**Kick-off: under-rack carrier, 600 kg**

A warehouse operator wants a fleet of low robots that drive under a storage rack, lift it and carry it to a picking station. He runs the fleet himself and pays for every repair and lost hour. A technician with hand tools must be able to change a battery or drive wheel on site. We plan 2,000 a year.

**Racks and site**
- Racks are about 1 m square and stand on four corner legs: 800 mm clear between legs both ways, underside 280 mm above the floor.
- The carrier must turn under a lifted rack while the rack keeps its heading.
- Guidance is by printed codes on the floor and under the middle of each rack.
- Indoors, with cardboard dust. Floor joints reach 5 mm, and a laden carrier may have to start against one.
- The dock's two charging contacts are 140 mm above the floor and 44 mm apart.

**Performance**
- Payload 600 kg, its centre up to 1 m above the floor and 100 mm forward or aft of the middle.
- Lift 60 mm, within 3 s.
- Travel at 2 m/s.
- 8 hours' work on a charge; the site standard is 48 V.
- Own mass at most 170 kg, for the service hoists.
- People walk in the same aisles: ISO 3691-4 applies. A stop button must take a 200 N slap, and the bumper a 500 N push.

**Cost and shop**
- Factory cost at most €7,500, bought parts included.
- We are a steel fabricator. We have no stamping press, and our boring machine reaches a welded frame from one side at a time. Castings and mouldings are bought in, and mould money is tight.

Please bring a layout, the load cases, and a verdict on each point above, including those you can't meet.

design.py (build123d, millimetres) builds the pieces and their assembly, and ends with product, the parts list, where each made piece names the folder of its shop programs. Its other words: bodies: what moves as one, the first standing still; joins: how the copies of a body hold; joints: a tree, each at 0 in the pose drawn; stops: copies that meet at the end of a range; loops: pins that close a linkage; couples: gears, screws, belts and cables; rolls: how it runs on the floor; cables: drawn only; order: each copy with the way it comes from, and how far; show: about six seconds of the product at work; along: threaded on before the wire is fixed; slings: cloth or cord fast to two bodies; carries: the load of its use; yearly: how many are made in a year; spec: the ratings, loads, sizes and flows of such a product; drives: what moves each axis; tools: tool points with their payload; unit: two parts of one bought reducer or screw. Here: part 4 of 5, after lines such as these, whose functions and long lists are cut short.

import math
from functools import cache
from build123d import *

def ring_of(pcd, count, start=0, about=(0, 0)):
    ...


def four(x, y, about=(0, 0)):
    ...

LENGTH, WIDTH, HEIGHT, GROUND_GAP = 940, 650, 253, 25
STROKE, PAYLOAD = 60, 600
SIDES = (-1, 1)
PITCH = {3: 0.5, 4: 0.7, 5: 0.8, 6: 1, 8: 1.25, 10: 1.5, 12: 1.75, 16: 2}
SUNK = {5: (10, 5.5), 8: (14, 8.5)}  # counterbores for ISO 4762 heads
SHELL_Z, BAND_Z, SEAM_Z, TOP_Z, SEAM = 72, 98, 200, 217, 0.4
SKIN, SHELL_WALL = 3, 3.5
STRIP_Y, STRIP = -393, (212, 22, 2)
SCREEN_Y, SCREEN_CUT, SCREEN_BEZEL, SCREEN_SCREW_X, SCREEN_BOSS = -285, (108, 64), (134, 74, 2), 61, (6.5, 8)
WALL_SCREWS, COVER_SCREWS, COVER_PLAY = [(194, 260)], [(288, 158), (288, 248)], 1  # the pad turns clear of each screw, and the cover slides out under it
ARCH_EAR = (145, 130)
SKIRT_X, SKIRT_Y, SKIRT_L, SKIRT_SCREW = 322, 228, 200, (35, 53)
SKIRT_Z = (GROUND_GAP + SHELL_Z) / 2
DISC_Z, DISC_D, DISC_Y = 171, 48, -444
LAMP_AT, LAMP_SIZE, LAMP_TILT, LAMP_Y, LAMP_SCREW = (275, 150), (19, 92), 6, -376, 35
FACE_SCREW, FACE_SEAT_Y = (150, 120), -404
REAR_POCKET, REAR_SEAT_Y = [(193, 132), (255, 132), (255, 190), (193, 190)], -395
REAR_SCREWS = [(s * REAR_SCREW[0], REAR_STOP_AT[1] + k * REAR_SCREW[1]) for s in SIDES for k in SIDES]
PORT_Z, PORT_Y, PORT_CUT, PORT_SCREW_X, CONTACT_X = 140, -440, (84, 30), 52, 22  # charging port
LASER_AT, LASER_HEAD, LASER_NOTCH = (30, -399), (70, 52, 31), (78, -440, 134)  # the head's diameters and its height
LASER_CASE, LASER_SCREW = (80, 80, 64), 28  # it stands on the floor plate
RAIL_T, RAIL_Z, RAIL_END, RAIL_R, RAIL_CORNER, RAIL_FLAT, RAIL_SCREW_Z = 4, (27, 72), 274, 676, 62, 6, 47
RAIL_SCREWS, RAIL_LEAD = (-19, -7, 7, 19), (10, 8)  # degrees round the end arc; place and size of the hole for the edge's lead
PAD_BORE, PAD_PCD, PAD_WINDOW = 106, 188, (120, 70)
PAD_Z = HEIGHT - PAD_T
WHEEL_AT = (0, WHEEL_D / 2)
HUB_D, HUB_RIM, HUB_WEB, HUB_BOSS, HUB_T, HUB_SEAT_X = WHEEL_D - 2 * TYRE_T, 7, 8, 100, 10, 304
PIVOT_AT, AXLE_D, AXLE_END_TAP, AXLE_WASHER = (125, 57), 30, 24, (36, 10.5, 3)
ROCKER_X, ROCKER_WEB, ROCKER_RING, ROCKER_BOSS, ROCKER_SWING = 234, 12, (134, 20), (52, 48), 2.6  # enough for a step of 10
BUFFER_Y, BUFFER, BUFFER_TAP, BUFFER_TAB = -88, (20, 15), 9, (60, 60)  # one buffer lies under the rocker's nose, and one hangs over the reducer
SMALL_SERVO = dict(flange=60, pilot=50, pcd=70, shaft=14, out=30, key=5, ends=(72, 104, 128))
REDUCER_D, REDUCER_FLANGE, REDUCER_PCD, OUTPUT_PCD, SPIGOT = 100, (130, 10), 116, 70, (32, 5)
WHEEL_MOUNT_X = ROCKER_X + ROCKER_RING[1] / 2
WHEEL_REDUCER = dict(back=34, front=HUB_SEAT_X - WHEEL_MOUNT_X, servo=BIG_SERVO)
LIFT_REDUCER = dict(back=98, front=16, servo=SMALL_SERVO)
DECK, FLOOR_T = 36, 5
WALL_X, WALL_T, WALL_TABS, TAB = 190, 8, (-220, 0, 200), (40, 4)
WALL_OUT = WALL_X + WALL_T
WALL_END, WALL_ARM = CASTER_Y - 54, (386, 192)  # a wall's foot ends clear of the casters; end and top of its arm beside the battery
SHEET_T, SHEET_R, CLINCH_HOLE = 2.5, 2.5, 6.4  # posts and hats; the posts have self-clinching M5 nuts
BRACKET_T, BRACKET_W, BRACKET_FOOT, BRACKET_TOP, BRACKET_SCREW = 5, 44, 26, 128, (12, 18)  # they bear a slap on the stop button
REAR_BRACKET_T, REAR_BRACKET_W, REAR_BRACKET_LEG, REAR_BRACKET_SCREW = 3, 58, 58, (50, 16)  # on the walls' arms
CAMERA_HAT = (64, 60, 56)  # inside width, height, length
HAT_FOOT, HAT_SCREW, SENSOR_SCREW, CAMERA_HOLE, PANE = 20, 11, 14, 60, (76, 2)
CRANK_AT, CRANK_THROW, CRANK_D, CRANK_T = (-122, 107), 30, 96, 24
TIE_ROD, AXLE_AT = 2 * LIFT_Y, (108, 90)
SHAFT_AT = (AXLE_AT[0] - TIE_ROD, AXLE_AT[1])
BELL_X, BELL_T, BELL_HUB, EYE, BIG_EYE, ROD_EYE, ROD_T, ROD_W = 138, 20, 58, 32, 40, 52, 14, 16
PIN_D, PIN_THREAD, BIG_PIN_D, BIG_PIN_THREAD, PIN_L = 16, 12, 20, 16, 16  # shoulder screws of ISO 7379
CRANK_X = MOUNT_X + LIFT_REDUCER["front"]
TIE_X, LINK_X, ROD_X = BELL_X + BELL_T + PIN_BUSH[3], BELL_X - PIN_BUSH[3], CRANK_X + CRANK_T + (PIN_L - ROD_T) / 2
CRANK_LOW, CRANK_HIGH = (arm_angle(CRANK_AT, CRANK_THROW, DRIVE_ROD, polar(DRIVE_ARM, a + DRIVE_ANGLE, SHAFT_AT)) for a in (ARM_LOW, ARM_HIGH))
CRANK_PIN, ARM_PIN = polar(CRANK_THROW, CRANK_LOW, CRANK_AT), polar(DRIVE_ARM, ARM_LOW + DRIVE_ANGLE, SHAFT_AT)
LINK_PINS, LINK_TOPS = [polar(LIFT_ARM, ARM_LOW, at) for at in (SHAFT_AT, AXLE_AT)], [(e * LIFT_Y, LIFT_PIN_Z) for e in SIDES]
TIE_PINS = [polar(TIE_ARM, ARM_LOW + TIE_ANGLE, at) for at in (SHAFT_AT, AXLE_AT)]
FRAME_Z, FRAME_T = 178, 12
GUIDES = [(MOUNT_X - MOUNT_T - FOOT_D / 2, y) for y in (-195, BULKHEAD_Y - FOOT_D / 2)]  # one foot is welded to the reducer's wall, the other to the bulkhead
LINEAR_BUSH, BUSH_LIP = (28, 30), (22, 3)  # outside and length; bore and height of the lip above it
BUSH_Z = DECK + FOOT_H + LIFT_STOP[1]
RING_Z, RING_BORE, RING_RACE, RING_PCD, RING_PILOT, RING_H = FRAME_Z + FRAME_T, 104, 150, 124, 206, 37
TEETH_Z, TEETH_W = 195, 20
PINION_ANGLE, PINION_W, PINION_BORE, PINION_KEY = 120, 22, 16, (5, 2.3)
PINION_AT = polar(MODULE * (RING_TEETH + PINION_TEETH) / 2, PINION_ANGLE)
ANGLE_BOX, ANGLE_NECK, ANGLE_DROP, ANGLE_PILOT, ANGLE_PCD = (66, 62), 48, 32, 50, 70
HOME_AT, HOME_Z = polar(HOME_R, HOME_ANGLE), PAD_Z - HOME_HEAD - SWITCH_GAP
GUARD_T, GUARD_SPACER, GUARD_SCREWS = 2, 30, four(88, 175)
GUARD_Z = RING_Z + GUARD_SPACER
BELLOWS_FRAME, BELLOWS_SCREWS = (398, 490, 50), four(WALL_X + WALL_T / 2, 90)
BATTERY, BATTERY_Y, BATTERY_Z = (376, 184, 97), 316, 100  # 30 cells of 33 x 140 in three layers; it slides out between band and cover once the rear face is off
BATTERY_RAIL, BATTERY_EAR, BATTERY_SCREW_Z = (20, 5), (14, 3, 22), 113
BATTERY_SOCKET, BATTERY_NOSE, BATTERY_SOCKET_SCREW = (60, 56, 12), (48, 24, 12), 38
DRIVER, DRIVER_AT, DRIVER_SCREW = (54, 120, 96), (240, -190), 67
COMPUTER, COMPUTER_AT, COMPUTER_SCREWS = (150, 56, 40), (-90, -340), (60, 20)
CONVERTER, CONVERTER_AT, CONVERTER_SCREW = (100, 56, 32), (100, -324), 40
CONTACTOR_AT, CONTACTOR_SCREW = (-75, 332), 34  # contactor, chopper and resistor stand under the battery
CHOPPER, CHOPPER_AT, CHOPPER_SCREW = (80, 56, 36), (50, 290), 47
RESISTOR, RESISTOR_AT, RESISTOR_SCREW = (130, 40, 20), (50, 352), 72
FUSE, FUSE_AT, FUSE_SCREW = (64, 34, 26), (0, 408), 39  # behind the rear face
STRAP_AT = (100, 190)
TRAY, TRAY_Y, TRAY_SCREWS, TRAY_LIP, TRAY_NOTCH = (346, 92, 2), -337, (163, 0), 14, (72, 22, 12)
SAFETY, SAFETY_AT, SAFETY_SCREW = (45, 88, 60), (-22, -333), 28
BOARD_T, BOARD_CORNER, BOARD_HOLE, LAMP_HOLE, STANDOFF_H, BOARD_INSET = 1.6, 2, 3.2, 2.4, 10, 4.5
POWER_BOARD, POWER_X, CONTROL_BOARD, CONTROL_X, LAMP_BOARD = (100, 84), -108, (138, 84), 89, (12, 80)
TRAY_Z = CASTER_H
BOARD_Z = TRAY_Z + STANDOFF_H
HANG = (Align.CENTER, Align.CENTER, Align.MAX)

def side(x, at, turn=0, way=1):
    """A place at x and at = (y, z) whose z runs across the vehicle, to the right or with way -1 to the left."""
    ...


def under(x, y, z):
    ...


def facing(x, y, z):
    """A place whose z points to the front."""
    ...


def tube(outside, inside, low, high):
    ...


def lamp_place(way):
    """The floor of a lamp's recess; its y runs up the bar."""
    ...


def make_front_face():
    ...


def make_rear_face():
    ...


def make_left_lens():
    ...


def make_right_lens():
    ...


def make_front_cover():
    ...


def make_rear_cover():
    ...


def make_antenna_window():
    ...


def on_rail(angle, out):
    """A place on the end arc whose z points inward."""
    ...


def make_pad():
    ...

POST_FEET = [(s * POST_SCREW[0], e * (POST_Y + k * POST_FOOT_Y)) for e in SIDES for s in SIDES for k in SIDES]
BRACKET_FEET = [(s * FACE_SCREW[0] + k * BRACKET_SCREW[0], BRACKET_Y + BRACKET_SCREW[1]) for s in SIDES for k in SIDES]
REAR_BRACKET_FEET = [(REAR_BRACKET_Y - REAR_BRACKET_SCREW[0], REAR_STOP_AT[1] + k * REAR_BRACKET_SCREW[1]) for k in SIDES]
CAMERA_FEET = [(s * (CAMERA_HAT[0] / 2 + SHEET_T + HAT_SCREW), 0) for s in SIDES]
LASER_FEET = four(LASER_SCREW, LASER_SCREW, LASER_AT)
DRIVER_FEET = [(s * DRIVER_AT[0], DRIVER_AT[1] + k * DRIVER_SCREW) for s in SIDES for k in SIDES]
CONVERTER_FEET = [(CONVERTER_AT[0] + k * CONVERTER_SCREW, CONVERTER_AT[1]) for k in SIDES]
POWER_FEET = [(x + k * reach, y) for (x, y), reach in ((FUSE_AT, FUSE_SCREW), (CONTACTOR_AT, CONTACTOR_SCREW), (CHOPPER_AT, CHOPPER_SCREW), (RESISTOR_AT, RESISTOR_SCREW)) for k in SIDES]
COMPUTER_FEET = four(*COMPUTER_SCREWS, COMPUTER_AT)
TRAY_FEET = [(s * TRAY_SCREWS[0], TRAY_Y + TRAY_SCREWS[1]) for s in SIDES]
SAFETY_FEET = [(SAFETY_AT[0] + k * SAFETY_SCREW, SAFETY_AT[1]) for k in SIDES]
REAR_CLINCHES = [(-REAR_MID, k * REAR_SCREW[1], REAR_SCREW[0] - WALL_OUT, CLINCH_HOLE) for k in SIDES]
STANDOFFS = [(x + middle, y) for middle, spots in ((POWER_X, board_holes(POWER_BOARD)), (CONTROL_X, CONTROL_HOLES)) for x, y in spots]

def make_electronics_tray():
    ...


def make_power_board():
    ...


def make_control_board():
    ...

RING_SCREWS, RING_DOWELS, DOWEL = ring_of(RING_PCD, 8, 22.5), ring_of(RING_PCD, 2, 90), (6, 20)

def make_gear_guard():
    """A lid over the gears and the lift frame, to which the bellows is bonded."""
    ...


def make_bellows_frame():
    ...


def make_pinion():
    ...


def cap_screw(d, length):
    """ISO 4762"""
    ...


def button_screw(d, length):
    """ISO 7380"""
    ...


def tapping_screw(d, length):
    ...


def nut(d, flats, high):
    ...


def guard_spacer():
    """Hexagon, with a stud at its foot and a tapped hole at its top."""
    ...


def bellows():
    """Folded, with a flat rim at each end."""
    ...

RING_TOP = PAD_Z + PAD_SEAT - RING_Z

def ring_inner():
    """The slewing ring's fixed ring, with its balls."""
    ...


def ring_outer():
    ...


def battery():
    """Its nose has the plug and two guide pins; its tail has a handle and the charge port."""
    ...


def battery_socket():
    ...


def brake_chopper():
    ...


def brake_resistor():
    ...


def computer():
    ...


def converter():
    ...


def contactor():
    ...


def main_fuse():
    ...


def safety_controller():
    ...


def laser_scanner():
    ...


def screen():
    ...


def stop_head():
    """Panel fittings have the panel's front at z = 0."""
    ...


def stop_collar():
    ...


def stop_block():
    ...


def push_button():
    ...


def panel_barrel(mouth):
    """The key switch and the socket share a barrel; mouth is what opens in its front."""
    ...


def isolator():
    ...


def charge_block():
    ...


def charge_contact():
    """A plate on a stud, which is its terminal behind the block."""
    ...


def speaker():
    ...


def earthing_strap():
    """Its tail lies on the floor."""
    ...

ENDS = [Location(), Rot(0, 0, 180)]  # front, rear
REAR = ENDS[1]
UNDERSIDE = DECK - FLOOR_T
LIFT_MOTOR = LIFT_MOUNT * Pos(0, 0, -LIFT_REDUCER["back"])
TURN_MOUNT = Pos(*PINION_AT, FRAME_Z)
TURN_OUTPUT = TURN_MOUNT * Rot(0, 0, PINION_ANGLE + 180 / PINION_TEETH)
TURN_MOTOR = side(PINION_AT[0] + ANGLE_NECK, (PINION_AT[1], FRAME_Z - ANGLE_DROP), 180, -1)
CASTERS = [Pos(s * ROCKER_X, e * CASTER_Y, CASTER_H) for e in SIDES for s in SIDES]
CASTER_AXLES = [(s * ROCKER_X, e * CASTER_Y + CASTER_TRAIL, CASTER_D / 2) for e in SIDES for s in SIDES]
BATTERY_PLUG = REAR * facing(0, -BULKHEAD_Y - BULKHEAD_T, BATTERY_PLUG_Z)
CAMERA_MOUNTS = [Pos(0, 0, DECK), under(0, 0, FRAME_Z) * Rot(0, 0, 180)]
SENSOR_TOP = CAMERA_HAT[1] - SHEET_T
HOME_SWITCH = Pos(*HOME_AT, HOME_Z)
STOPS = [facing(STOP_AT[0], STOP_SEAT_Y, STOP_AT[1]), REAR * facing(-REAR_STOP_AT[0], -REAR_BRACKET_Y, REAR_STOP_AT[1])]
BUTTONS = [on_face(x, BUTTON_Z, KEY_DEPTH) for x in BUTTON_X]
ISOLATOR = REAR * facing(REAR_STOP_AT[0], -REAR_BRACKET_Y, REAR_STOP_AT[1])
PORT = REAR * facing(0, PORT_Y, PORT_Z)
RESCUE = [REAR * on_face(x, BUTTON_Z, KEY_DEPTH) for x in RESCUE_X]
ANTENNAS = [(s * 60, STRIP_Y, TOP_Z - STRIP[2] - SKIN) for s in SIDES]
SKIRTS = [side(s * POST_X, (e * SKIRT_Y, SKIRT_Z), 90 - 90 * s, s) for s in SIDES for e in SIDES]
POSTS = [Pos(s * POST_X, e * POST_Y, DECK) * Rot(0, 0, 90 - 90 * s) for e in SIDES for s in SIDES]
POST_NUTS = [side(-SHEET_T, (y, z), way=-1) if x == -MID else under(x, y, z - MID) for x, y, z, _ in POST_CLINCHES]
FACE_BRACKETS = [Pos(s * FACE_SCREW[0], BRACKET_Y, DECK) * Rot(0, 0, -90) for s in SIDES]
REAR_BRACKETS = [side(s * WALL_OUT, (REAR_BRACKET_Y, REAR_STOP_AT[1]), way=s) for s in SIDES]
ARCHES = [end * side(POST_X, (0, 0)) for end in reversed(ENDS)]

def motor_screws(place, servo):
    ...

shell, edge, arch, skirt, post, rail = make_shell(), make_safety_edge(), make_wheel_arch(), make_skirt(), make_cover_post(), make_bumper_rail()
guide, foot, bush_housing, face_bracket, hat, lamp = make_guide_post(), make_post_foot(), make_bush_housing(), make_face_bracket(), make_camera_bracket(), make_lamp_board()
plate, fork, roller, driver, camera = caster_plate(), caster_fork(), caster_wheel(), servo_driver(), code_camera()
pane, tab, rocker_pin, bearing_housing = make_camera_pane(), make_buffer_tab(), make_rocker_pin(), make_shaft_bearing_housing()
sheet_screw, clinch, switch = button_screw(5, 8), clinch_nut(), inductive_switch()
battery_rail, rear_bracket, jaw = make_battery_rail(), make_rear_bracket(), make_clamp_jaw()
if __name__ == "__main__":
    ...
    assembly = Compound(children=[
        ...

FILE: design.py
        *[place * cap_screw(5, 16) for place in motor_screws(TURN_MOTOR, SMALL_SERVO)],  # Turn motor screw
        TURN_OUTPUT * Pos(0, 0, TEETH_Z - 1 - FRAME_Z) * make_pinion(),  # Pinion-1
        Pos(*PINION_AT, TEETH_Z - 1 + PINION_W) * tube(24, 5.5, 0, 2),  # Pinion washer-1
        Pos(*PINION_AT, TEETH_Z + 1 + PINION_W) * button_screw(5, 12),  # Pinion screw-1
        *[Pos(x, y, FRAME_Z) * tube(DOWEL[0], 3.6, 0, DOWEL[1]) for x, y in RING_DOWELS],  # Ring dowel
        Pos(0, 0, RING_Z) * ring_inner(),  # Slewing ring inner-1
        Pos(0, 0, RING_Z) * ring_outer(),  # Slewing ring outer-1
        *[Pos(x, y, RING_Z + RING_H - SUNK[8][1]) * cap_screw(8, 40) for x, y in RING_SCREWS],  # Ring screw
        *[Pos(x, y, RING_Z) * guard_spacer() for x, y in GUARD_SCREWS],  # Guard spacer
        Pos(0, 0, GUARD_Z) * make_gear_guard(),  # Gear guard-1
        *[Pos(x, y, GUARD_Z + GUARD_T) * sheet_screw for x, y in GUARD_SCREWS],  # Guard screw
        Pos(0, 0, SEAM_Z + GUARD_T) * bellows(),  # Bellows-1
        Pos(0, 0, SEAM_Z) * make_bellows_frame(),  # Bellows frame-1
        *[Pos(x, y, SEAM_Z + GUARD_T) * button_screw(4, 10) for x, y in BELLOWS_SCREWS],  # Bellows screw
        HOME_SWITCH * switch,  # Home switch-1
        Pos(*HOME_AT, RING_Z) * nut(12, 18, 6),  # Home switch nut-1
        Pos(0, 0, PAD_Z) * make_pad(),  # Pad-1
        *[Pos(x, y, HEIGHT - SUNK[8][1]) * cap_screw(8, 25) for x, y in ring_of(PAD_PCD, 8)],  # Pad screw
        under(*HOME_AT, PAD_Z) * button_screw(6, 12),  # Home target-1

        *[at * hat for at in CAMERA_MOUNTS],  # Camera bracket
        *[at * under(0, 0, SENSOR_TOP) * camera for at in CAMERA_MOUNTS],  # Code camera
        *[at * Pos(k * SENSOR_SCREW, 0, CAMERA_HAT[1]) * button_screw(4, 8) for at in CAMERA_MOUNTS for k in SIDES],  # Camera screw
        *[at * Pos(x, y, SHEET_T) * sheet_screw for at in CAMERA_MOUNTS for x, y in CAMERA_FEET],  # Camera bracket screw
        *[Pos(0, 0, z) * pane for z in (UNDERSIDE - PANE[1], RING_Z)],  # Camera pane
        Pos(*LASER_AT, DECK) * laser_scanner(),  # Laser scanner-1

        *[under(x, y, UNDERSIDE) * button_screw(4, 12) for x, y in LASER_FEET],  # Laser screw
        Pos(0, BATTERY_Y, BATTERY_Z) * battery(),  # Battery-1
        *[REAR * facing(s * (WALL_X + WALL_T / 2), -WALL_ARM[0] - BATTERY_EAR[1], BATTERY_SCREW_Z) * button_screw(4, 12) for s in SIDES],  # Battery screw
        BATTERY_PLUG * battery_socket(),  # Battery socket-1
        *[BATTERY_PLUG * Pos(k * BATTERY_SOCKET_SCREW, 0, 3) * sheet_screw for k in SIDES],  # Socket screw
        Pos(*CONVERTER_AT, DECK) * converter(),  # Converter-1
        Pos(*CONTACTOR_AT, DECK) * contactor(),  # Contactor-1
        Pos(*FUSE_AT, DECK) * main_fuse(),  # Main fuse-1
        Pos(*CHOPPER_AT, DECK) * brake_chopper(),  # Brake chopper-1
        Pos(*RESISTOR_AT, DECK) * brake_resistor(),  # Brake resistor-1
        *[Pos(x, y, DECK + 3) * sheet_screw for x, y in POWER_FEET],  # Power unit screw
        *[under(x, y, UNDERSIDE) * button_screw(4, 10) for x, y in CONVERTER_FEET],  # Converter screw
        *[Pos(s * DRIVER_AT[0], DRIVER_AT[1], DECK) * driver for s in SIDES],  # Servo driver
        *[Pos(x, y, DECK + 3) * sheet_screw for x, y in DRIVER_FEET],  # Driver screw
        Pos(*COMPUTER_AT, DECK) * computer(),  # Computer-1
        *[under(x, y, UNDERSIDE) * button_screw(4, 10) for x, y in COMPUTER_FEET],  # Computer screw
        Pos(*STRAP_AT, UNDERSIDE) * Rot(0, 0, 90) * earthing_strap(),  # Earthing strap-1
        under(*STRAP_AT, UNDERSIDE - 1.5) * sheet_screw,  # Strap screw-1
        Pos(0, TRAY_Y, TRAY_Z) * make_electronics_tray(),  # Electronics tray-1
        *[Pos(x, y, TRAY_Z + TRAY[2]) * sheet_screw for x, y in TRAY_FEET],  # Tray screw
        *[Pos(x, TRAY_Y + y, TRAY_Z) * tube(4.2, 3, 0, STANDOFF_H) for x, y in STANDOFFS],  # Standoff
        Pos(POWER_X, TRAY_Y, BOARD_Z) * make_power_board(),  # Power board-1
        Pos(CONTROL_X, TRAY_Y, BOARD_Z) * make_control_board(),  # Control board-1
        *[Pos(x, TRAY_Y + y, BOARD_Z + BOARD_T) * button_screw(3, 8) for x, y in STANDOFFS],  # Board screw
        Pos(*SAFETY_AT, TRAY_Z + TRAY[2]) * safety_controller(),  # Safety controller-1
        *[Pos(x, y, TRAY_Z + TRAY[2] + 3) * button_screw(5, 12) for x, y in SAFETY_FEET],  # Safety controller screw

        *[at * post for at in POSTS],  # Cover post
        *[at * place * clinch for at in POSTS for place in POST_NUTS],  # Post nut
        *[Pos(x, y, DECK + SHEET_T) * sheet_screw for x, y in POST_FEET],  # Cover post screw
        *[at * face_bracket for at in FACE_BRACKETS],  # Face bracket
        *[Pos(x, y, DECK + BRACKET_T) * button_screw(5, 10) for x, y in BRACKET_FEET],  # Face bracket screw
        *[at * rear_bracket for at in REAR_BRACKETS],  # Rear bracket
        *[at * side(-REAR_BRACKET_T, (y, z), way=-1) * clinch for at in REAR_BRACKETS for _, y, z, _ in REAR_CLINCHES],  # Bracket nut
        *[side(s * (WALL_OUT + REAR_BRACKET_T), at, way=s) * button_screw(5, 10) for s in SIDES for at in REAR_BRACKET_FEET],  # Rear bracket screw
        *[at * arch for at in ARCHES],  # Wheel arch
        *[at * Pos(k * ARCH_EAR[0], ARCH_EAR[1], SKIN) * sheet_screw for at in ARCHES for k in SIDES],  # Arch screw
        *[at * skirt for at in SKIRTS],  # Skirt
        *[at * Pos(k * SKIRT_SCREW[0], SKIRT_SCREW[1] - SKIRT_Z, SKIN) * sheet_screw for at in SKIRTS for k in SIDES],  # Skirt screw
        *[end * shell for end in ENDS],  # Shell
        Location() * make_front_face(),  # Front face-1
        REAR * make_rear_face(),  # Rear face-1
        *[facing(s * FACE_SCREW[0], FACE_SEAT_Y, FACE_SCREW[1]) * sheet_screw for s in SIDES],  # Face screw
        *[REAR * facing(x, REAR_SEAT_Y, z) * button_screw(5, 10) for x, z in REAR_SCREWS],  # Rear face screw
        *[at * stop_collar() for at in STOPS],  # Stop collar
        *[at * stop_head() for at in STOPS],  # Stop button
        *[at * stop_block() for at in STOPS],  # Stop contact block
        *[at * push_button() for at in BUTTONS],  # Push button
        *[at * under(0, 0, -SKIN - 0.1) * nut(19, 22, 3) for at in BUTTONS + RESCUE],  # Button nut
        facing(0, DISC_Y + SKIN, DISC_Z) * speaker(),  # Speaker-1
        *[lamp_place(s) * Pos(0, 0, -SKIN - BOARD_T) * lamp for s in SIDES],  # Lamp board
        *[lamp_place(s) * under(0, k * LAMP_SCREW, -SKIN - BOARD_T) * tapping_screw(2.2, 6.5) for s in SIDES for k in SIDES],  # Lamp screw
        lamp_place(-1) * make_left_lens(),  # Left lens-1
        lamp_place(1) * make_right_lens(),  # Right lens-1
        ISOLATOR * isolator(),  # Isolator-1
        ISOLATOR * nut(22, 27, 4),  # Isolator nut-1
        RESCUE[0] * panel_barrel((2.5, 9, 0.5)),  # Brake release-1
        RESCUE[1] * panel_barrel((12, 12, 5)),  # Rescue socket-1
        PORT * charge_block(),  # Charging block-1
        PORT * Pos(-CONTACT_X, 0) * charge_contact(),  # Plus contact-1
        PORT * Pos(CONTACT_X, 0) * charge_contact(),  # Minus contact-1
        *[PORT * Pos(s * PORT_SCREW_X, 0) * button_screw(5, 10) for s in SIDES],  # Charging block screw
        Location() * make_front_cover(),  # Front cover-1
        REAR * make_rear_cover(),  # Rear cover-1
        *[end * Pos(s * x, -y, SEAM_Z + SKIN) * button_screw(5, 12) for end in ENDS for s in SIDES for x, y in COVER_SCREWS],  # Cover screw
        *[end * Pos(s * x, -y, SEAM_Z + SKIN) * button_screw(4, 10) for end in ENDS for s in SIDES for x, y in WALL_SCREWS],  # Wall top screw
        Pos(0, STRIP_Y, TOP_Z - STRIP[2]) * make_antenna_window(),  # Antenna window-1
        *[Pos(at) * Box(70, 18, 3, align=HANG) for at in ANTENNAS],  # Antenna
        Pos(0, SCREEN_Y, TOP_Z) * screen(),  # Screen-1
        *[Pos(s * SCREEN_SCREW_X, SCREEN_Y, TOP_Z + SCREEN_BEZEL[2]) * tapping_screw(2.9, 9.5) for s in SIDES],  # Screen screw
    ])


# ---------------------------------------------------------------- the product
UP, DOWN, LEFT, RIGHT, FORE, AFT = (0, 0, 1), (0, 0, -1), (-1, 0, 0), (1, 0, 0), (0, -1, 0), (0, 1, 0)
HANDS = ("left", "right")
CORNERS = [f"{end} {hand}" for end in ("front", "rear") for hand in HANDS]
DARK, BLACK, ORANGE, GREEN = "#3b3c3f", "#1b1b1d", "#f97d1e", "#17d62b"
BLACK_SCREWS = ("Wheel screw", "Pad screw", "Ring screw", "Face screw", "Rear face screw", "Skirt screw", "Cover screw")


def copies(name, last, first=1):
    return [f"{name}-{k}" for k in range(first, last + 1)]


def share(name, each, k):
    """The k-th set (from 0) of so many copies."""
    return copies(name, each * (k + 1), each * k + 1)


def made(material, finish, *names):
    return {name: {"folder": name.lower().replace(" ", "_"), "material": material, "finish": finish} for name in names}


def standard(name, *names):
    return {piece: {"bought": name, **({"finish": "blackened steel"} if piece in BLACK_SCREWS else {})} for piece in names}


def unit(name, material, finish, grams, *threads):
    return {"bought": name, "material": material, "finish": finish, "grams": grams, **({"threads": list(threads)} if threads else {})}


def thread(d, start, end, male=False, pitch=None):
    return {"male": male, "d": d, "pitch": pitch or PITCH[d], "from": list(start), "to": list(end)}


def taps(d, spots, z0, z1):
    return [thread(d, (x, y, z0), (x, y, z1)) for x, y in spots]


def servo_pieces(prefix, name, grams):
    finishes = {"stator": "black paint", "rotor": "steel", "brake": "dark grey paint", "encoder": "black plastic"}
    return {f"{prefix} motor {part}": unit(name, "steel", finish, g) for (part, finish), g in zip(finishes.items(), grams)}


def reducer_pieces(prefix, output, name, size, grams):
    back, front = -size["back"], size["front"]
    return {f"{prefix} reducer housing": unit(name, "aluminium", "aluminium", grams[0], *taps(5, ring_of(size["servo"]["pcd"], 4, 45), back, back + 12)),
            f"{prefix} reducer sun": unit(name, "steel", "steel", 150),
            f"{prefix} reducer carrier": unit(name, "steel", "blackened steel", grams[1], *taps(8, ring_of(OUTPUT_PCD, 6), front, front - 13)),
            f"{output} bearing outer rings": unit(name, "steel", "steel", 85),
            f"{output} bearing inner rings": unit(name, "steel", "steel", 195),
            f"{output} lip seal": unit(name, "rubber NBR", "black rubber", 15)}


def servo_copies(prefix, k=1):
    return [f"{prefix} motor {part}-{k}" for part in ("stator", "brake", "encoder")]


def fixed_reducer(prefix, output, k=0):
    return [f"{prefix} reducer housing-{k + 1}", f"{output} lip seal-{k + 1}", *share(f"{output} bearing outer rings", 2, k)]


def reducer_output(prefix, output, k=0):
    return [f"{prefix} reducer carrier-{k + 1}", *share(f"{output} bearing inner rings", 2, k)]


SMALL_NAME = "servo motor 48 V 400 W 1.27 N m 3000 rpm with 24 V brake and encoder"
ANGLE_NAME = "right-angle gearbox 15:1, 25 N m"
RING_NAME = "sealed four-point slewing ring bearing 104 x 220, 108 teeth of module 2, induction hardened to 52 HRC"
CASTER_NAME = "twin-wheel swivel caster 80 mm, 300 kg"  # a front one carries 105 kg at rest, and 240 in a stop with the load 100 forward and 1 m up
BEARING_NAME = "maintenance-free spherical plain bearing ISO 12240, 30 x 47 x 22"
ROD_BEARING_NAME = "maintenance-free spherical plain bearing ISO 12240, 20 x 35 x 16"
PORT_NAME = "charging contact block 58 V 40 A with fuse"
SENSOR_TAPS = taps(4, [(k * SENSOR_SCREW, 0) for k in SIDES], 0, 8)
SWITCH_UNIT = unit("inductive proximity switch M12, 24 V, 4 mm", "brass", "nickel", 30, thread(12, (0, 0, 0), (0, 0, -45), True, 1))

PIECES = {
    **made("structural steel S355", f"{BLACK} paint", "Floor plate", "Side wall", "Caster beam", "Caster shelf", "Pivot block", "Reducer wall", "Cross rib", "Reducer rib", "Buffer tab",
           "Bulkhead", "Bumper rail", "Lift frame"),
    **made("mild steel S235", f"{BLACK} paint", "Axle sleeve", "Post foot", "Battery rail"),
    **made("steel DC01", "zinc steel", "Cover post", "Camera bracket", "Rear bracket", "Loom hanger", "Loom guard"),
    **made("aluminium 5052-H32", "aluminium", "Electronics tray", "Gear guard", "Bellows frame"),
    **made("aluminium 6061-T6", "aluminium", "Shaft bearing housing", "Bush housing"),
    **made("hardened shaft steel", "steel", "Axle", "Rocker pin", "Guide post"),
    **made("mild steel S235", "zinc steel", "Axle tube", "Axle spacer", "Axle cap", "Long spacer", "Short spacer", "Face bracket"),
    **made("structural steel S355", "zinc steel", "Front bell crank", "Rear bell crank", "Drive arm", "Tie rod", "Lift link", "Drive rod", "Lift lug"),
    **made("steel C45", "blackened steel", "Torque shaft", "Crank"),
    **made("case-hardening steel 16MnCr5", "steel", "Pinion"),
    **made("ductile iron", "dark grey paint", "Rocker"),
    **made("aluminium A356", f"{BLACK} paint", "Wheel hub"),
    **made("PA6", "black plastic", "Clamp jaw"),
    **made("TPU", "black rubber", "Tyre"),
    **made("aluminium A356", "#2a2a2c paint", "Pad"),
    **made("ABS V0", f"{ORANGE} plastic", "Shell"),
    **made("ABS V0", f"{DARK} plastic", "Front face", "Rear face", "Front cover", "Rear cover"),
    **made("ABS V0", "#262628 plastic", "Wheel arch", "Skirt"),
    **made("PC", f"{GREEN} plastic", "Left lens", "Right lens"),
    **made("acrylic", "#070707 plastic", "Antenna window"),
    **made("acrylic", "clear", "Camera pane"),
    **made("FR4", "green", "Power board", "Control board", "Lamp board"),
    **servo_pieces("Wheel", "servo motor 48 V 750 W 2.39 N m 3000 rpm with 24 V brake and encoder", (1750, 650, 650, 150)),
    **servo_pieces("Lift", SMALL_NAME, (900, 330, 370, 100)),
    **servo_pieces("Turn", SMALL_NAME, (900, 330, 370, 100)),
    **reducer_pieces("Wheel", "Wheel", "planetary wheel reducer 15:1, 110 N m, output in two taper roller bearings 32912", WHEEL_REDUCER, (1250, 1350)),
    **reducer_pieces("Lift", "Crank", "three-stage planetary reducer 200:1, 240 N m, flange output in two taper roller bearings 32912", LIFT_REDUCER, (1650, 1700)),
    "Turn reducer housing": unit(ANGLE_NAME, "aluminium", "aluminium", 650, *taps(5, ring_of(ANGLE_PCD, 4, 45), 0, -9), *[
        thread(5, (ANGLE_NECK, y, z), (ANGLE_NECK - 12, y, z)) for y, z in ring_of(SMALL_SERVO["pcd"], 4, 45, (0, -ANGLE_DROP))]),
    "Turn reducer input": unit(ANGLE_NAME, "steel", "steel", 90),
    "Turn reducer output": unit(ANGLE_NAME, "steel", "steel", 380, *taps(5, [(0, 0)], TEETH_Z - 1.5 - FRAME_Z + PINION_W, TEETH_Z - 14.5 - FRAME_Z + PINION_W)),
    "Slewing ring inner": unit(RING_NAME, "steel", "blackened steel", 2300),
    "Slewing ring outer": unit(RING_NAME, "steel", "blackened steel", 4500, *taps(8, ring_of(PAD_PCD, 8), RING_TOP, RING_TOP - 16)),
    "Caster plate": unit(CASTER_NAME, "steel", "zinc steel", 380),
    "Caster fork": unit(CASTER_NAME, "steel", "zinc steel", 360),
    "Caster wheel": unit(CASTER_NAME, "TPU", "black rubber", 500),
    "Shaft bearing outer ring": unit(BEARING_NAME, "steel", "steel", 70),
    "Shaft bearing ring": unit(BEARING_NAME, "steel", "steel", 90),
    "Drive rod bush": unit(ROD_BEARING_NAME, "steel", "steel", 32),
    "Drive rod ball": unit(ROD_BEARING_NAME, "steel", "steel", 33),
    "Linear bush": unit("polymer plain linear bush 20 x 28 x 30", "acetal (POM)", "grey plastic", 13),
    # The bushes are steel-backed, with a lining of bronze and PTFE; they are sold over size for H7 bores, and drawn as pressed in
    "Rocker bush": unit("lined flanged bush ISO 3547, 30 x 34 x 16", "bronze", "bronze", 30),
    "Bell crank bush": unit("lined bush ISO 3547, 30 x 34 x 20", "bronze", "bronze", 30),
    **dict.fromkeys(("Tie rod bush", "Link bush"), unit("lined flanged bush ISO 3547, 16 x 18 x 12", "bronze", "bronze", 7)),
    **dict.fromkeys(("Tie rod pin", "Link pin"), unit("shoulder screw ISO 7379, 16 x 16, M12", "steel", "blackened steel", 76, thread(PIN_THREAD, (0, 0, 0), (0, 0, -18), True))),
    "Drive rod pin": unit("shoulder screw ISO 7379, 20 x 16, M16", "steel", "blackened steel", 145, thread(BIG_PIN_THREAD, (0, 0, 0), (0, 0, -22), True)),
    "Ring dowel": unit("slotted spring pin ISO 8752, 6 x 20", "spring steel", "blackened steel", 3),
    "Axle washer": unit("shaft end washer 10.5 x 36 x 3", "steel", "zinc steel", 22),
    "Pinion washer": unit("shaft end washer 5.5 x 24 x 2", "steel", "zinc steel", 7),
    "Lift stop washer": unit("shaft end washer 8.4 x 28 x 3", "steel", "zinc steel", 13),
    "Rocker buffer": unit("polyurethane buffer 20 x 15, 95 Shore A, M6 female", "TPU", "black rubber", 12, thread(6, (0, 0, 0), (0, 0, BUFFER_TAP))),
    "Lift stop": unit("polyurethane buffer ring 19.5 x 28 x 8", "TPU", "black rubber", 3),
    "Guard spacer": unit("hexagon spacer M5 x 30, male and female", "steel", "zinc steel", 12, thread(5, (0, 0, 0), (0, 0, -8), True), thread(5, (0, 0, GUARD_SPACER), (0, 0, GUARD_SPACER - 10))),
    "Bellows": {"bought": "folding bellows 312 x 450 of coated fabric, 18 to 90 high", "material": "fabric", "finish": "black rubber"},
    "Safety edge": unit("rubber safety edge 43 x 22 with 8.2 kilohm end resistor, on a tapped carrier", "rubber EPDM", "#303133 plastic", 520, *[
        thread(5, on_rail(a, RAIL_T / 2).position, on_rail(a, RAIL_T / 2 + 11).position) for a in RAIL_SCREWS]),
    "Battery": unit("slide-in lithium iron phosphate battery 48 V 30 Ah, 200 A peak, with fuse, protection board, thermistor and a switched charge port", "steel", "dark blue paint", 14000),
    "Battery socket": unit("floating blind-mate drawer connector, 2 x 150 A and 4 signal contacts", "PBT-GF30", "black plastic", 130),
    "Brake chopper": unit("braking chopper for a 48 V bus, on at 57 V, 50 A, with fuse, fed from the bus", "aluminium", "aluminium", 200),
    "Brake resistor": unit("aluminium-housed braking resistor 1.5 ohm 100 W, 5 kJ a pulse, with thermal cut-out", "aluminium", "aluminium", 240),
    "Converter": unit("DC-DC converter 48 V to 24 V 300 W", "aluminium", "aluminium", 400, *taps(4, [(k * CONVERTER_SCREW, 0) for k in SIDES], 0, 8)),
    "Contactor": unit("DC contactor 150 A with mirror contact, 24 V coil", "PBT-GF30", "black plastic", 260),
    "Main fuse": unit("fuse block 58 V with a 125 A and a 10 A fuse", "PBT-GF30", "black plastic", 80),
    "Isolator": unit("key isolator switch 60 V 150 A", "PBT-GF30", "red plastic", 90, thread(22, (0, 0, -SKIN), (0, 0, 10), True, 1)),
    "Isolator nut": unit("panel nut M22 x 1", "brass", "nickel", 6, thread(22, (0, 0, 0), (0, 0, 4), False, 1)),
    "Charging block": unit(PORT_NAME, "PBT-GF30", "black plastic", 160, *taps(5, [(s * PORT_SCREW_X, 0) for s in SIDES], -SKIN, -SKIN - 9)),
    **dict.fromkeys(("Plus contact", "Minus contact"), unit(PORT_NAME, "copper", "copper", 15)),
    "Servo driver": unit("two-axis servo driver 48 V, 2 x 25 A, 60 A peak, CAN, with 24 V logic supply, inrush limiter, safe stop, safe speed and direction, "
                         "two-channel torque-off and brake outputs", "aluminium", "aluminium", 720),
    "Safety controller": unit("programmable safety controller 24 V 4 W, PL e, with test pulses, 8.2 kilohm edge inputs, monitored reset and delayed outputs", "PC", "#e0b414 plastic", 220),
    "Computer": unit("fanless navigation computer 24 V 25 W with Wi-Fi", "aluminium", "dark grey paint", 550, *taps(4, four(*COMPUTER_SCREWS), 0, 8)),
    "Code camera": unit("code-reading camera with ring lamp, 24 V 4 W", "aluminium", "black paint", 160, *SENSOR_TAPS),
    "Laser scanner": unit("safety laser scanner 24 V 4 W, PL d, with switched fields and two safety outputs, 80 x 80 x 95, 5 m range", "PC", "#0d0d0f plastic", 600, *taps(4, four(LASER_SCREW, LASER_SCREW), 0, 8)),
    "Screen": unit("4.3 inch touch screen 24 V 3 W", "ABS", "#14181f plastic", 140),
    "Speaker": unit("speaker 45 mm, 8 ohm 2 W", "steel", "black paint", 35),
    "Antenna": unit("adhesive Wi-Fi antenna", "ABS", "black plastic", 5),
    "Lift switch": SWITCH_UNIT,
    "Home switch": SWITCH_UNIT,
    "Stop button": unit("emergency stop head 22 mm, twist to release", "PC", "#d8231f plastic", 22, thread(22, (0, 0, 0), (0, 0, -16), True, 1)),
    "Stop collar": unit("yellow guard collar for a 22 mm stop button", "PC", "#e0b414 plastic", 4),
    "Stop contact block": unit("stop switch contact block, 2 NC, 24 V 2 A", "PA6", "black plastic", 24, thread(22, (0, 0, -SKIN), (0, 0, -17), False, 1)),
    "Push button": unit("push button switch 19 mm, 24 V 1 A", "aluminium", "#505155 paint", 16, thread(19, (0, 0, 0), (0, 0, -16), True, 1)),
    "Brake release": unit("key switch 19 mm, 2 NO, 24 V 3 A", "brass", "nickel", 26, thread(19, (0, 0, 0), (0, 0, -16), True, 1)),
    "Rescue socket": unit("keyed panel socket 19 mm, 24 V 5 A, with blocking diode", "brass", "nickel", 20, thread(19, (0, 0, 0), (0, 0, -16), True, 1)),
    "Button nut": unit("panel nut M19 x 1", "brass", "nickel", 3, thread(19, (0, 0, 0), (0, 0, 3), False, 1)),
    "Earthing strap": unit("antistatic drag strap", "rubber", "black rubber", 5),
    "Loom saddle": unit("plastic-coated one-hole cable saddle 26 x 24", "steel", "black plastic", 9),
    "Cable clamp": unit("plastic-coated one-hole cable clamp 26 x 4.5", "steel", "black plastic", 7),
    "Front window liner": unit("edge grommet for 8 mm plate, 185 long", "rubber EPDM", "black rubber", 7),
    "Rear window liner": unit("edge grommet for 8 mm plate, 320 long", "rubber EPDM", "black rubber", 11),
    "Bay window liner": unit("edge grommet for 8 mm plate, 170 long", "rubber EPDM", "black rubber", 6),
    "Motor window liner": unit("self-adhesive edge grommet for 8 mm plate, 84 long", "rubber EPDM", "black rubber", 3),
    "Rib grommet": unit("cable grommet for a 20 mm hole in 8 mm plate", "rubber EPDM", "black rubber", 2),
    "Lead grommet": unit("cable grommet for an 8 mm hole", "rubber EPDM", "black rubber", 1),
    # Cap screws are of class 12.9 and button heads of 10.9; all that go into metal have medium thread locker, but those that bear on ABS have a nylon patch instead.
    **standard("ISO7380 M5x8", "Camera bracket screw", "Loom guard screw", "Power unit screw", "Driver screw", "Strap screw", "Tray screw", "Cover post screw",
               "Socket screw", "Saddle screw", "Clamp screw", "Hanger screw", "Arch screw", "Skirt screw", "Face screw", "Guard screw"),
    **standard("ISO7380 M5x10", "Charging block screw", "Face bracket screw", "Rear bracket screw", "Rear face screw"),
    **standard("ISO7380 M5x12", "Edge screw", "Pinion screw", "Cover screw", "Safety controller screw"),
    **standard("ISO7380 M5x16", "Linear bush screw"),
    **standard("ISO7380 M3x8", "Board screw"),
    **standard("ISO7380 M4x8", "Camera screw"),
    **standard("ISO7380 M4x10", "Computer screw", "Converter screw", "Wall top screw", "Bellows screw"),
    **standard("ISO7380 M4x12", "Laser screw", "Battery screw"),
    **standard("ISO7380 M4x16", "Hanger jaw screw"),
    **standard("ISO7380 M4x20", "Jaw screw"),
    **standard("ISO7380 M6x10", "Buffer screw"),
    **standard("ISO7380 M6x12", "Home target"),
    **standard("ISO7380 M6x16", "Upper buffer screw"),
    **standard("ISO7380 M8x16", "Caster screw"),
    **standard("ISO7380 M8x20", "Guide post screw", "Lift stop screw"),
    **standard("ISO7380 M10x20", "Axle screw"),
    **standard("ISO4762 M5x14", "Turn reducer screw"),
    **standard("ISO4762 M5x16", "Wheel motor screw", "Lift motor screw", "Turn motor screw"),
    **standard("ISO4762 M6x14", "Bearing screw"),
    **standard("ISO4762 M6x20", "Lift reducer screw", "Wheel reducer screw"),
    **standard("ISO4762 M6x25", "Axle cap screw"),
    **standard("ISO4762 M8x20", "Wheel screw"),
    **standard("ISO4762 M8x25", "Crank screw", "Lug screw", "Pad screw"),
    **standard("ISO4762 M8x40", "Ring screw"),
    **standard("ISO7089 M30", "Shaft washer"),
    **standard("ISO4035 M12x1", "Lift switch nut", "Home switch nut"),
    **standard("CLINCH M5", "Post nut", "Bracket nut"),
    **standard("STANDOFF M3x10", "Standoff"),
    **standard("TAPPING 2.2x6.5", "Lamp screw"),
    **standard("TAPPING 2.9x9.5", "Screen screw"),
}

BODIES = {"chassis": ["Floor plate-1"]}
for k, hand in enumerate(HANDS):
    n = k + 1
    BODIES[f"{hand} rocker"] = [f"Rocker-{n}", *share("Rocker bush", 2, k), *fixed_reducer("Wheel", "Wheel", k), *share("Wheel reducer screw", 6, k), *servo_copies("Wheel", n),
                                *share("Wheel motor screw", 4, k), f"Caster plate-{n + 2}", *share("Caster screw", 4, k + 2)]
    BODIES[f"{hand} wheel"] = [f"Wheel hub-{n}", f"Tyre-{n}", *reducer_output("Wheel", "Wheel", k), *share("Wheel screw", 6, k)]
    BODIES[f"{hand} rotor"] = [f"Wheel motor rotor-{n}", f"Wheel reducer sun-{n}"]
    BODIES[f"{hand} tie rod"] = [f"Tie rod-{n}", *share("Tie rod bush", 2, k)]
    BODIES[f"{hand} bell crank"] = [f"Rear bell crank-{n}", f"Bell crank bush-{n}", f"Tie rod pin-{2 * n}", f"Link pin-{2 * n + 3}"]
for k, corner in enumerate(CORNERS):
    BODIES[f"{corner} fork"] = [f"Caster fork-{k + 1}"]
    BODIES[f"{corner} caster"] = [f"Caster wheel-{k + 1}"]
    BODIES[f"{corner} link"] = [f"Lift link-{k + 1}", *share("Link bush", 2, k)]
BODIES.update({
    "crank": ["Crank-1", *reducer_output("Lift", "Crank"), *copies("Crank screw", 5), "Drive rod pin-1", "Drive rod ball-1"],
    "lift rotor": ["Lift motor rotor-1", "Lift reducer sun-1"],
    "drive rod": ["Drive rod-1", *copies("Drive rod bush", 2)],
    "torque shaft": ["Torque shaft-1", "Drive arm-1", "Long spacer-1", "Short spacer-1", *copies("Front bell crank", 2), *copies("Shaft washer", 2), *copies("Shaft bearing ring", 2),
                     "Drive rod pin-2", "Drive rod ball-2", "Tie rod pin-1", "Tie rod pin-3", "Link pin-1", "Link pin-3"],
    "lift frame": ["Lift frame-1", *copies("Lift lug", 4), *copies("Lug screw", 8), *copies("Link pin", 8)[1::2], *copies("Bush housing", 2), *copies("Linear bush", 2), *copies("Linear bush screw", 8),
                   "Turn reducer housing-1", *copies("Turn reducer screw", 4), *servo_copies("Turn"), *copies("Turn motor screw", 4), *copies("Ring dowel", 2), "Slewing ring inner-1",
                   *copies("Ring screw", 8), "Gear guard-1", *copies("Guard spacer", 4), *copies("Guard screw", 4), "Home switch-1", "Home switch nut-1",
                   "Loom hanger-1", *copies("Hanger screw", 2), *copies("Clamp jaw", 6, 3), *copies("Jaw screw", 4, 3), *copies("Hanger jaw screw", 2),
                   "Camera bracket-2", "Code camera-2", "Camera pane-2", *share("Camera screw", 2, 1), *share("Camera bracket screw", 2, 1)],
    "turntable": ["Pad-1", "Slewing ring outer-1", *copies("Pad screw", 8), "Home target-1"],
    "pinion": ["Pinion-1", "Turn reducer output-1", "Pinion washer-1", "Pinion screw-1"],
    "turn rotor": ["Turn motor rotor-1", "Turn reducer input-1"],
})

# The frame's seams are MAG fillet welds of 5 mm leg at most; they stop 6 short of every seat, flange and washer.
RIB_COPIES = ["Cross rib-1", "Reducer rib-1"]
JOINS = [["Floor plate-1", name, "weld"] for name in (*copies("Side wall", 2), "Bulkhead-1", "Reducer wall-1", *RIB_COPIES, *copies("Post foot", 2), *copies("Bumper rail", 2))]
JOINS += [[f"Side wall-{n}", name, "weld"] for n in (1, 2) for name in ("Bulkhead-1", "Caster beam-1", *RIB_COPIES, f"Axle sleeve-{n}", f"Buffer tab-{n}")]
JOINS += [[f"{piece}-{n}", name, "weld"] for n in (1, 2) for piece, others in (("Caster shelf", ["Caster beam-1"]), ("Pivot block", ["Floor plate-1", "Bulkhead-1"]), ("Battery rail", ["Bulkhead-1"]))
          for name in (f"Side wall-{n}", *others)]
JOINS += [["Reducer wall-1", name, "weld"] for name in (*RIB_COPIES, "Post foot-1")] + [["Bulkhead-1", "Post foot-2", "weld"]]
JOINS += [[bush, f"{eye}-{k + 1}", "press"] for eye, name, count, each in (("Rocker", "Rocker bush", 2, 2), ("Rear bell crank", "Bell crank bush", 2, 1), ("Tie rod", "Tie rod bush", 2, 2),
          ("Lift link", "Link bush", 4, 2), ("Drive rod", "Drive rod bush", 1, 2), ("Shaft bearing housing", "Shaft bearing outer ring", 2, 1), ("Bush housing", "Linear bush", 2, 1),
          ("Guide post", "Lift stop", 2, 1), ("Lift frame", "Ring dowel", 1, 2), ("Bumper rail", "Lead grommet", 2, 1),
          ("Electronics tray", "Standoff", 1, len(STANDOFFS)), ("Cover post", "Post nut", 4, len(POST_NUTS)), ("Rear bracket", "Bracket nut", 2, 2),
          ("Axle sleeve", "Rocker pin", 2, 1), ("Pivot block", "Rocker pin", 2, 1))
          for k in range(count) for bush in share(name, each, k)]
JOINS += [[f"Lift stop-{n + 2}", f"Guide post-{n}", "press"] for n in (1, 2)]
JOINS += [[name, "Charging block-1", "press"] for name in ("Plus contact-1", "Minus contact-1")]  # they come fixed in the bought block
JOINS += [[f"{end} window liner-{n}", f"Side wall-{n}", "snap"] for end in ("Front", "Rear", "Bay") for n in (1, 2)]
JOINS += [[f"Motor window liner-{n}", f"Side wall-{n}", "glue"] for n in (1, 2)]
JOINS += [[grommet, plate, "snap"] for grommet, plate in zip(copies("Rib grommet", 2), RIB_COPIES)]
JOINS += [["Bellows-1", name, "glue"] for name in ("Bellows frame-1", "Gear guard-1")]
JOINS += [[f"Tyre-{n}", f"Wheel hub-{n}", "overmould"] for n in (1, 2)]  # on a blasted and primed rim
JOINS += [[name, "Front face-1", "glue"] for name in ("Left lens-1", "Right lens-1", "Speaker-1")]
JOINS += [[name, "Front cover-1", "glue"] for name in ("Antenna window-1", *copies("Antenna", 2))]
JOINS += [["Camera pane-1", "Floor plate-1", "glue"], ["Camera pane-2", "Lift frame-1", "glue"]]


def hinge(name, on, moves, at, axis=RIGHT, **more):
    return {"name": name, "type": "hinge", "on": on, "moves": moves, "at": list(at), "axis": list(axis), **more}


def loop(a, b, x, at):
    return {"between": [a, b], "at": [x, *at], "axis": list(RIGHT)}


JOINTS, LOOPS = [], [loop("drive rod", "torque shaft", ROD_X + ROD_T / 2, ARM_PIN)]
JOINTS += [
    hinge("lift crank", "chassis", "crank", (CRANK_X, *CRANK_AT), range=[0, CRANK_HIGH - CRANK_LOW]),
    hinge("lift rotor", "chassis", "lift rotor", LIFT_MOTOR.position),
    hinge("drive rod", "crank", "drive rod", (ROD_X + ROD_T / 2, *CRANK_PIN)),
    hinge("torque shaft", "chassis", "torque shaft", (0, *SHAFT_AT)),
    {"name": "lift", "type": "slide", "on": "chassis", "moves": "lift frame", "at": [*GUIDES[0], BUSH_Z + LINEAR_BUSH[1] / 2], "axis": list(UP), "range": [0, STROKE]},
    hinge("turntable", "lift frame", "turntable", (0, 0, RING_Z + 20), UP),
    hinge("pinion", "lift frame", "pinion", TURN_MOUNT.position, UP),
    hinge("turn rotor", "lift frame", "turn rotor", TURN_MOTOR.position),
]
for s, hand in zip(SIDES, HANDS):
    JOINTS += [
        hinge(f"{hand} rocker", "chassis", f"{hand} rocker", (s * ROCKER_X, *PIVOT_AT), range=[-ROCKER_SWING, ROCKER_SWING], holds_by="load"),  # the floor sets it, under wheel and caster
        hinge(f"{hand} wheel", f"{hand} rocker", f"{hand} wheel", (s * HUB_SEAT_X, *WHEEL_AT)),
        hinge(f"{hand} rotor", f"{hand} rocker", f"{hand} rotor", (s * (WHEEL_MOUNT_X - WHEEL_REDUCER["back"]), *WHEEL_AT)),
        hinge(f"{hand} tie rod", "torque shaft", f"{hand} tie rod", (s * (TIE_X + ROD_T / 2), *TIE_PINS[0])),
        hinge(f"{hand} bell crank", "chassis", f"{hand} bell crank", (s * (BELL_X + BELL_T / 2), *AXLE_AT)),
    ]
    LOOPS.append(loop(f"{hand} tie rod", f"{hand} bell crank", s * (TIE_X + ROD_T / 2), TIE_PINS[1]))
for k, corner in enumerate(CORNERS):
    rear, hand, x = k // 2, HANDS[k % 2], SIDES[k % 2] * (LINK_X - ROD_T / 2)
    JOINTS += [
        hinge(f"{corner} swivel", f"{hand} rocker" if rear else "chassis", f"{corner} fork", CASTERS[k].position - (0, 0, 15), UP),
        hinge(f"{corner} caster", f"{corner} fork", f"{corner} caster", CASTER_AXLES[k]),
        hinge(f"{corner} link", f"{hand} bell crank" if rear else "torque shaft", f"{corner} link", (x, *LINK_PINS[rear])),
    ]
    LOOPS.append(loop(f"{corner} link", "lift frame", x, LINK_TOPS[rear]))


def put(names, way=None, travel=300):
    step = {"put": [names] if isinstance(names, str) else list(names)}
    return {**step, "from": list(way), "travel": travel} if way else step


def along(names, *moves):
    """Several straight moves, from its place outward."""
    return {**put(names), "path": [[v * travel for v in way] for way, travel in moves]}


def group(name, *steps):
    return {"group": name, "steps": list(steps)}


def out(s):
    return (s, 0, 0)


def pivot_steps(k):
    """The inner screw draws the pin home against its washer."""
    n, s = k + 1, SIDES[k]
    return [put(f"Rocker pin-{n}", out(s), 200), put(f"Axle washer-{2 * n - 1}", out(-s), 40), put(f"Axle screw-{2 * n - 1}", out(-s), 40)]

def drive_steps(k):
    n, s = k + 1, SIDES[k]
    return [
        group(f"drive {n}", put(f"Rocker-{n}"), put(f"Rocker bush-{2 * n - 1}", LEFT, 60), put(f"Rocker bush-{2 * n}", RIGHT, 60),
              put([*fixed_reducer("Wheel", "Wheel", k), *reducer_output("Wheel", "Wheel", k), f"Wheel reducer sun-{n}"], out(s), 100), put(share("Wheel reducer screw", 6, k), out(s), 100),
              put([*servo_copies("Wheel", n), f"Wheel motor rotor-{n}"], out(-s), 100), put(share("Wheel motor screw", 4, k), out(-s), 200)),
        put(f"@drive {n}", out(s)), put(f"Axle washer-{2 * n}", out(s), 100), put(f"Axle screw-{2 * n}", out(s), 100),
    ]


def wheel_steps(k):
    n, s = k + 1, SIDES[k]
    return [group(f"wheel {n}", put(f"Wheel hub-{n}"), put(f"Tyre-{n}", out(s), 80)),
            put(f"@wheel {n}", out(s), 100), put(share("Wheel screw", 6, k), out(s), 60)]


def post_steps(k):
    nuts, inward = share("Post nut", len(POST_NUTS), k), out(-SIDES[k % 2])
    return [group(f"post {k + 1}", put(f"Cover post-{k + 1}"), along(nuts[:2], (DOWN, 5), (inward, 40)), put(nuts[2:], inward, 40)), put(f"@post {k + 1}", UP)]


def bushed(name, eye, k, *ways):
    return group(f"{eye} {k + 1}".lower(), put(f"{eye}-{k + 1}"), *[put(bush, out(s), 40) for bush, s in zip(share(name, 2, k), ways)])


def shaft_end_steps(k):
    """Bell crank, link and washer at one end of the torque shaft (k = 0, 1) or of the axle (2, 3)."""
    n, s = k + 1, SIDES[k % 2]
    return [put(f"Front bell crank-{n}" if k < 2 else f"@rear bell crank {n - 2}", out(s), 100), put(f"Shaft washer-{n}", out(s), 60), *[put(f"Axle spacer-{n - 2}", out(s), 60)] * (k > 1),
            put(f"@lift link {n}", UP), along(f"Link pin-{2 * k + 1}", (out(-s), 38), (DOWN, 200))]


def housing_steps(k):
    n, s = k + 1, SIDES[k % 2]
    return [group(f"bearing {n}", put(f"Shaft bearing housing-{n}"), put([f"Shaft bearing outer ring-{n}", f"Shaft bearing ring-{n}"], out(-s), 40)),
            along(f"@bearing {n}", (out(s), 60), (UP, 300)), put(share("Bearing screw", 4, k), out(s), 150)]


def fitting_steps(name, nut, at):
    """A button or socket from the front of its face, and its nut from behind."""
    way = at.z_axis.direction
    return [put(name, way, 80), along(f"Button nut-{nut}", (-way, 28), (UP, 100))]


# The frame is bored and coated once it is welded. The vehicle is built on a stand, and hoisted by the four upper holes in its walls.
# The torque shaft is held by one arm while the other pushes its housings in; a drift through the wall keeps each link upright until its upper pin goes in.
# The looms are laid once the pins are in, and are plugged in as each unit is fitted
ORDER = [
    put("Floor plate-1"), put(RIB_COPIES, UP), put("Reducer wall-1", UP), put(copies("Side wall", 2), UP), put("Bulkhead-1", UP), put("Caster beam-1", FORE),
    put(copies("Caster shelf", 2), FORE), put(copies("Pivot block", 2), UP), put(copies("Battery rail", 2), UP),
    put(copies("Post foot", 2), UP), put("Axle sleeve-1", LEFT), put("Axle sleeve-2", RIGHT), put(copies("Buffer tab", 2), UP), put("Bumper rail-1", FORE), put("Bumper rail-2", AFT),
    *[along(f"Lead grommet-{k + 1}", ((end * on_rail(RAIL_LEAD[0], 0)).z_axis.direction, 10), (UP, 300)) for k, end in enumerate(ENDS)],
    *[put([f"Front window liner-{k + 1}", f"Rear window liner-{k + 1}", f"Bay window liner-{k + 1}"], out(s), 40) for k, s in enumerate(SIDES)], along(copies("Rib grommet", 2), (AFT, 14), (UP, 300)),
    *[along(f"Motor window liner-{k + 1}", (FORE, 10), (out(s), 150)) for k, s in enumerate(SIDES)],
    put("Cable clamp-1", UP), put("Clamp screw-1", UP), put("Camera pane-1", DOWN, 40), put("Earthing strap-1", DOWN, 40), put("Strap screw-1", DOWN, 60),
    along("Converter-1", (UP, 1), (FORE, 62), (UP, 300)), along("Computer-1", (UP, 1), (FORE, 46), (UP, 300)),
    put(copies("Computer screw", 4) + copies("Converter screw", 2), DOWN, 60),
    put("Safety edge-1", FORE), put("Safety edge-2", AFT),
    *[along(f"Edge screw-{4 * e + k + 1}", ((end * on_rail(a, 0)).z_axis.direction, 16), (UP, 300)) for e, end in enumerate(ENDS) for k, a in enumerate(RAIL_SCREWS)],
    put(copies("Rocker buffer", 4)[::2], UP), put(copies("Buffer screw", 2), DOWN, 40),
    *[along(f"Rocker buffer-{2 * k + 2}", (DOWN, 5), (out(s), 150)) for k, s in enumerate(SIDES)], put(copies("Upper buffer screw", 2), UP, 40),
    put(copies("Guide post", 2), UP), put(copies("Guide post screw", 2), DOWN, 60), put(copies("Lift stop", 2), UP), *pivot_steps(0), *pivot_steps(1),
    *[group(f"camera {k + 1}", put(f"Camera bracket-{k + 1}"), put(f"Code camera-{k + 1}", FORE, 100), put(share("Camera screw", 2, k), (UP, DOWN)[k], 40)) for k in (0, 1)],
    put("@camera 1", UP), put(copies("Camera bracket screw", 2), UP),
    along([*fixed_reducer("Lift", "Crank"), *reducer_output("Lift", "Crank"), "Lift reducer sun-1"], (RIGHT, 104), (UP, 300)), put(copies("Lift reducer screw", 6), RIGHT, 60),
    along("Crank-1", (RIGHT, 20), (UP, 300)), put(copies("Crank screw", 5), RIGHT),
    put([*servo_copies("Lift"), "Lift motor rotor-1"], LEFT), put(copies("Lift motor screw", 4), LEFT),
    group("drive rod", put("Drive rod-1"), *[put([f"Drive rod bush-{n}", f"Drive rod ball-{n}"], RIGHT, 40) for n in (1, 2)]),
    *[bushed("Tie rod bush", "Tie rod", k, -s, -s) for k, s in enumerate(SIDES)], *[bushed("Link bush", "Lift link", k, s, -s) for k, s in enumerate(SIDES * 2)],
    *[group(f"rear bell crank {k + 1}", put(f"Rear bell crank-{k + 1}"), put(f"Bell crank bush-{k + 1}", out(s), 40)) for k, s in enumerate(SIDES)],
    group("torque shaft", put("Torque shaft-1"), put("Drive arm-1", RIGHT, 200), put("Long spacer-1", LEFT, 300), put("Short spacer-1", RIGHT, 200),
          put("@drive rod", UP), put("Drive rod pin-2", RIGHT, 200), *shaft_end_steps(0), *shaft_end_steps(1)),
    put("@torque shaft", UP), *housing_steps(0), *housing_steps(1), put("Drive rod pin-1", RIGHT),
    group("axle", put("Axle-1"), put("Axle tube-1", RIGHT, 400), *shaft_end_steps(2), *shaft_end_steps(3)),
    put("@axle", UP), put(copies("Axle cap", 2), UP), put(copies("Axle cap screw", 4), UP), put("Loom guard-1", UP), put(copies("Loom guard screw", 2), UP),
    *[step for k, s in enumerate(SIDES) for step in (put(f"@tie rod {k + 1}", UP), put(share("Tie rod pin", 2, k), out(s), 200))],
    put("Lift switch-1", RIGHT, 150), put("Lift switch nut-1", RIGHT, 150),
    put(copies("Servo driver", 2), UP), put(copies("Driver screw", 4), UP),
    *[step for k, s in enumerate(SIDES) for step in (put(share("Loom saddle", 5, k), out(s), 150), put(share("Saddle screw", 5, k), out(s), 150))],
    *drive_steps(0), *drive_steps(1),
    *[put([f"Caster {part}-{n}" for part in ("plate", "fork", "wheel")], DOWN, 120) for n in (1, 2, 3, 4)], put(copies("Caster screw", 16), DOWN, 120),
    group("turn drive", put(["Turn reducer housing-1", "Turn reducer input-1", "Turn reducer output-1"]), put([*servo_copies("Turn"), "Turn motor rotor-1"], RIGHT, 100), put(copies("Turn motor screw", 4), RIGHT, 200)),
    group("lift frame", put("Lift frame-1"), put(copies("Ring dowel", 2), UP, 40), put("Camera pane-2", UP, 40), put(copies("Lift lug", 4), DOWN, 60), put(copies("Lug screw", 8), UP, 100),
          put("@turn drive", DOWN, 140), put(copies("Turn reducer screw", 4), UP, 80), put(["Slewing ring inner-1", "Slewing ring outer-1"], UP, 80), put(copies("Ring screw", 8), UP, 100),
          put("Pinion-1", UP, 80), put("Pinion washer-1", UP, 60), put("Pinion screw-1", UP, 60), put(copies("Guard spacer", 4), UP, 60), put("Home switch-1", UP, 100), put("Home switch nut-1", UP, 80),
          put("@camera 2", DOWN, 120), put(copies("Camera bracket screw", 4, 3), DOWN, 120),
          put("Loom hanger-1", DOWN, 120), put(copies("Hanger screw", 2), DOWN, 120), put("Clamp jaw-3", RIGHT, 80), put("Clamp jaw-4", RIGHT, 80), put(copies("Hanger jaw screw", 2), RIGHT, 80),
          put("Clamp jaw-5", DOWN, 120), put("Clamp jaw-6", DOWN, 120), put(copies("Jaw screw", 4, 3), DOWN, 120)),
    put("@lift frame", UP), *[put(f"Link pin-{2 * k + 2}", out(s), 250) for k, s in enumerate(SIDES * 2)],
    *[step for n in (1, 2) for step in (group(f"guide {n}", put(f"Bush housing-{n}"), put(f"Linear bush-{n}", DOWN, 60)), put(f"@guide {n}", UP, 150), put(share("Linear bush screw", 4, n - 1), UP, 100))],
    put(copies("Lift stop", 4, 3), UP, 60), put(copies("Lift stop washer", 2), UP, 60), put(copies("Lift stop screw", 2), UP, 60),
    put("Clamp jaw-1", RIGHT, 150), put("Clamp jaw-2", RIGHT, 150), put(copies("Jaw screw", 2), RIGHT, 150), *wheel_steps(0), *wheel_steps(1),
    put("Battery socket-1", AFT), put(copies("Socket screw", 2), AFT), put(["Contactor-1", "Main fuse-1", "Brake chopper-1", "Brake resistor-1"], UP), put(copies("Power unit screw", len(POWER_FEET)), UP),
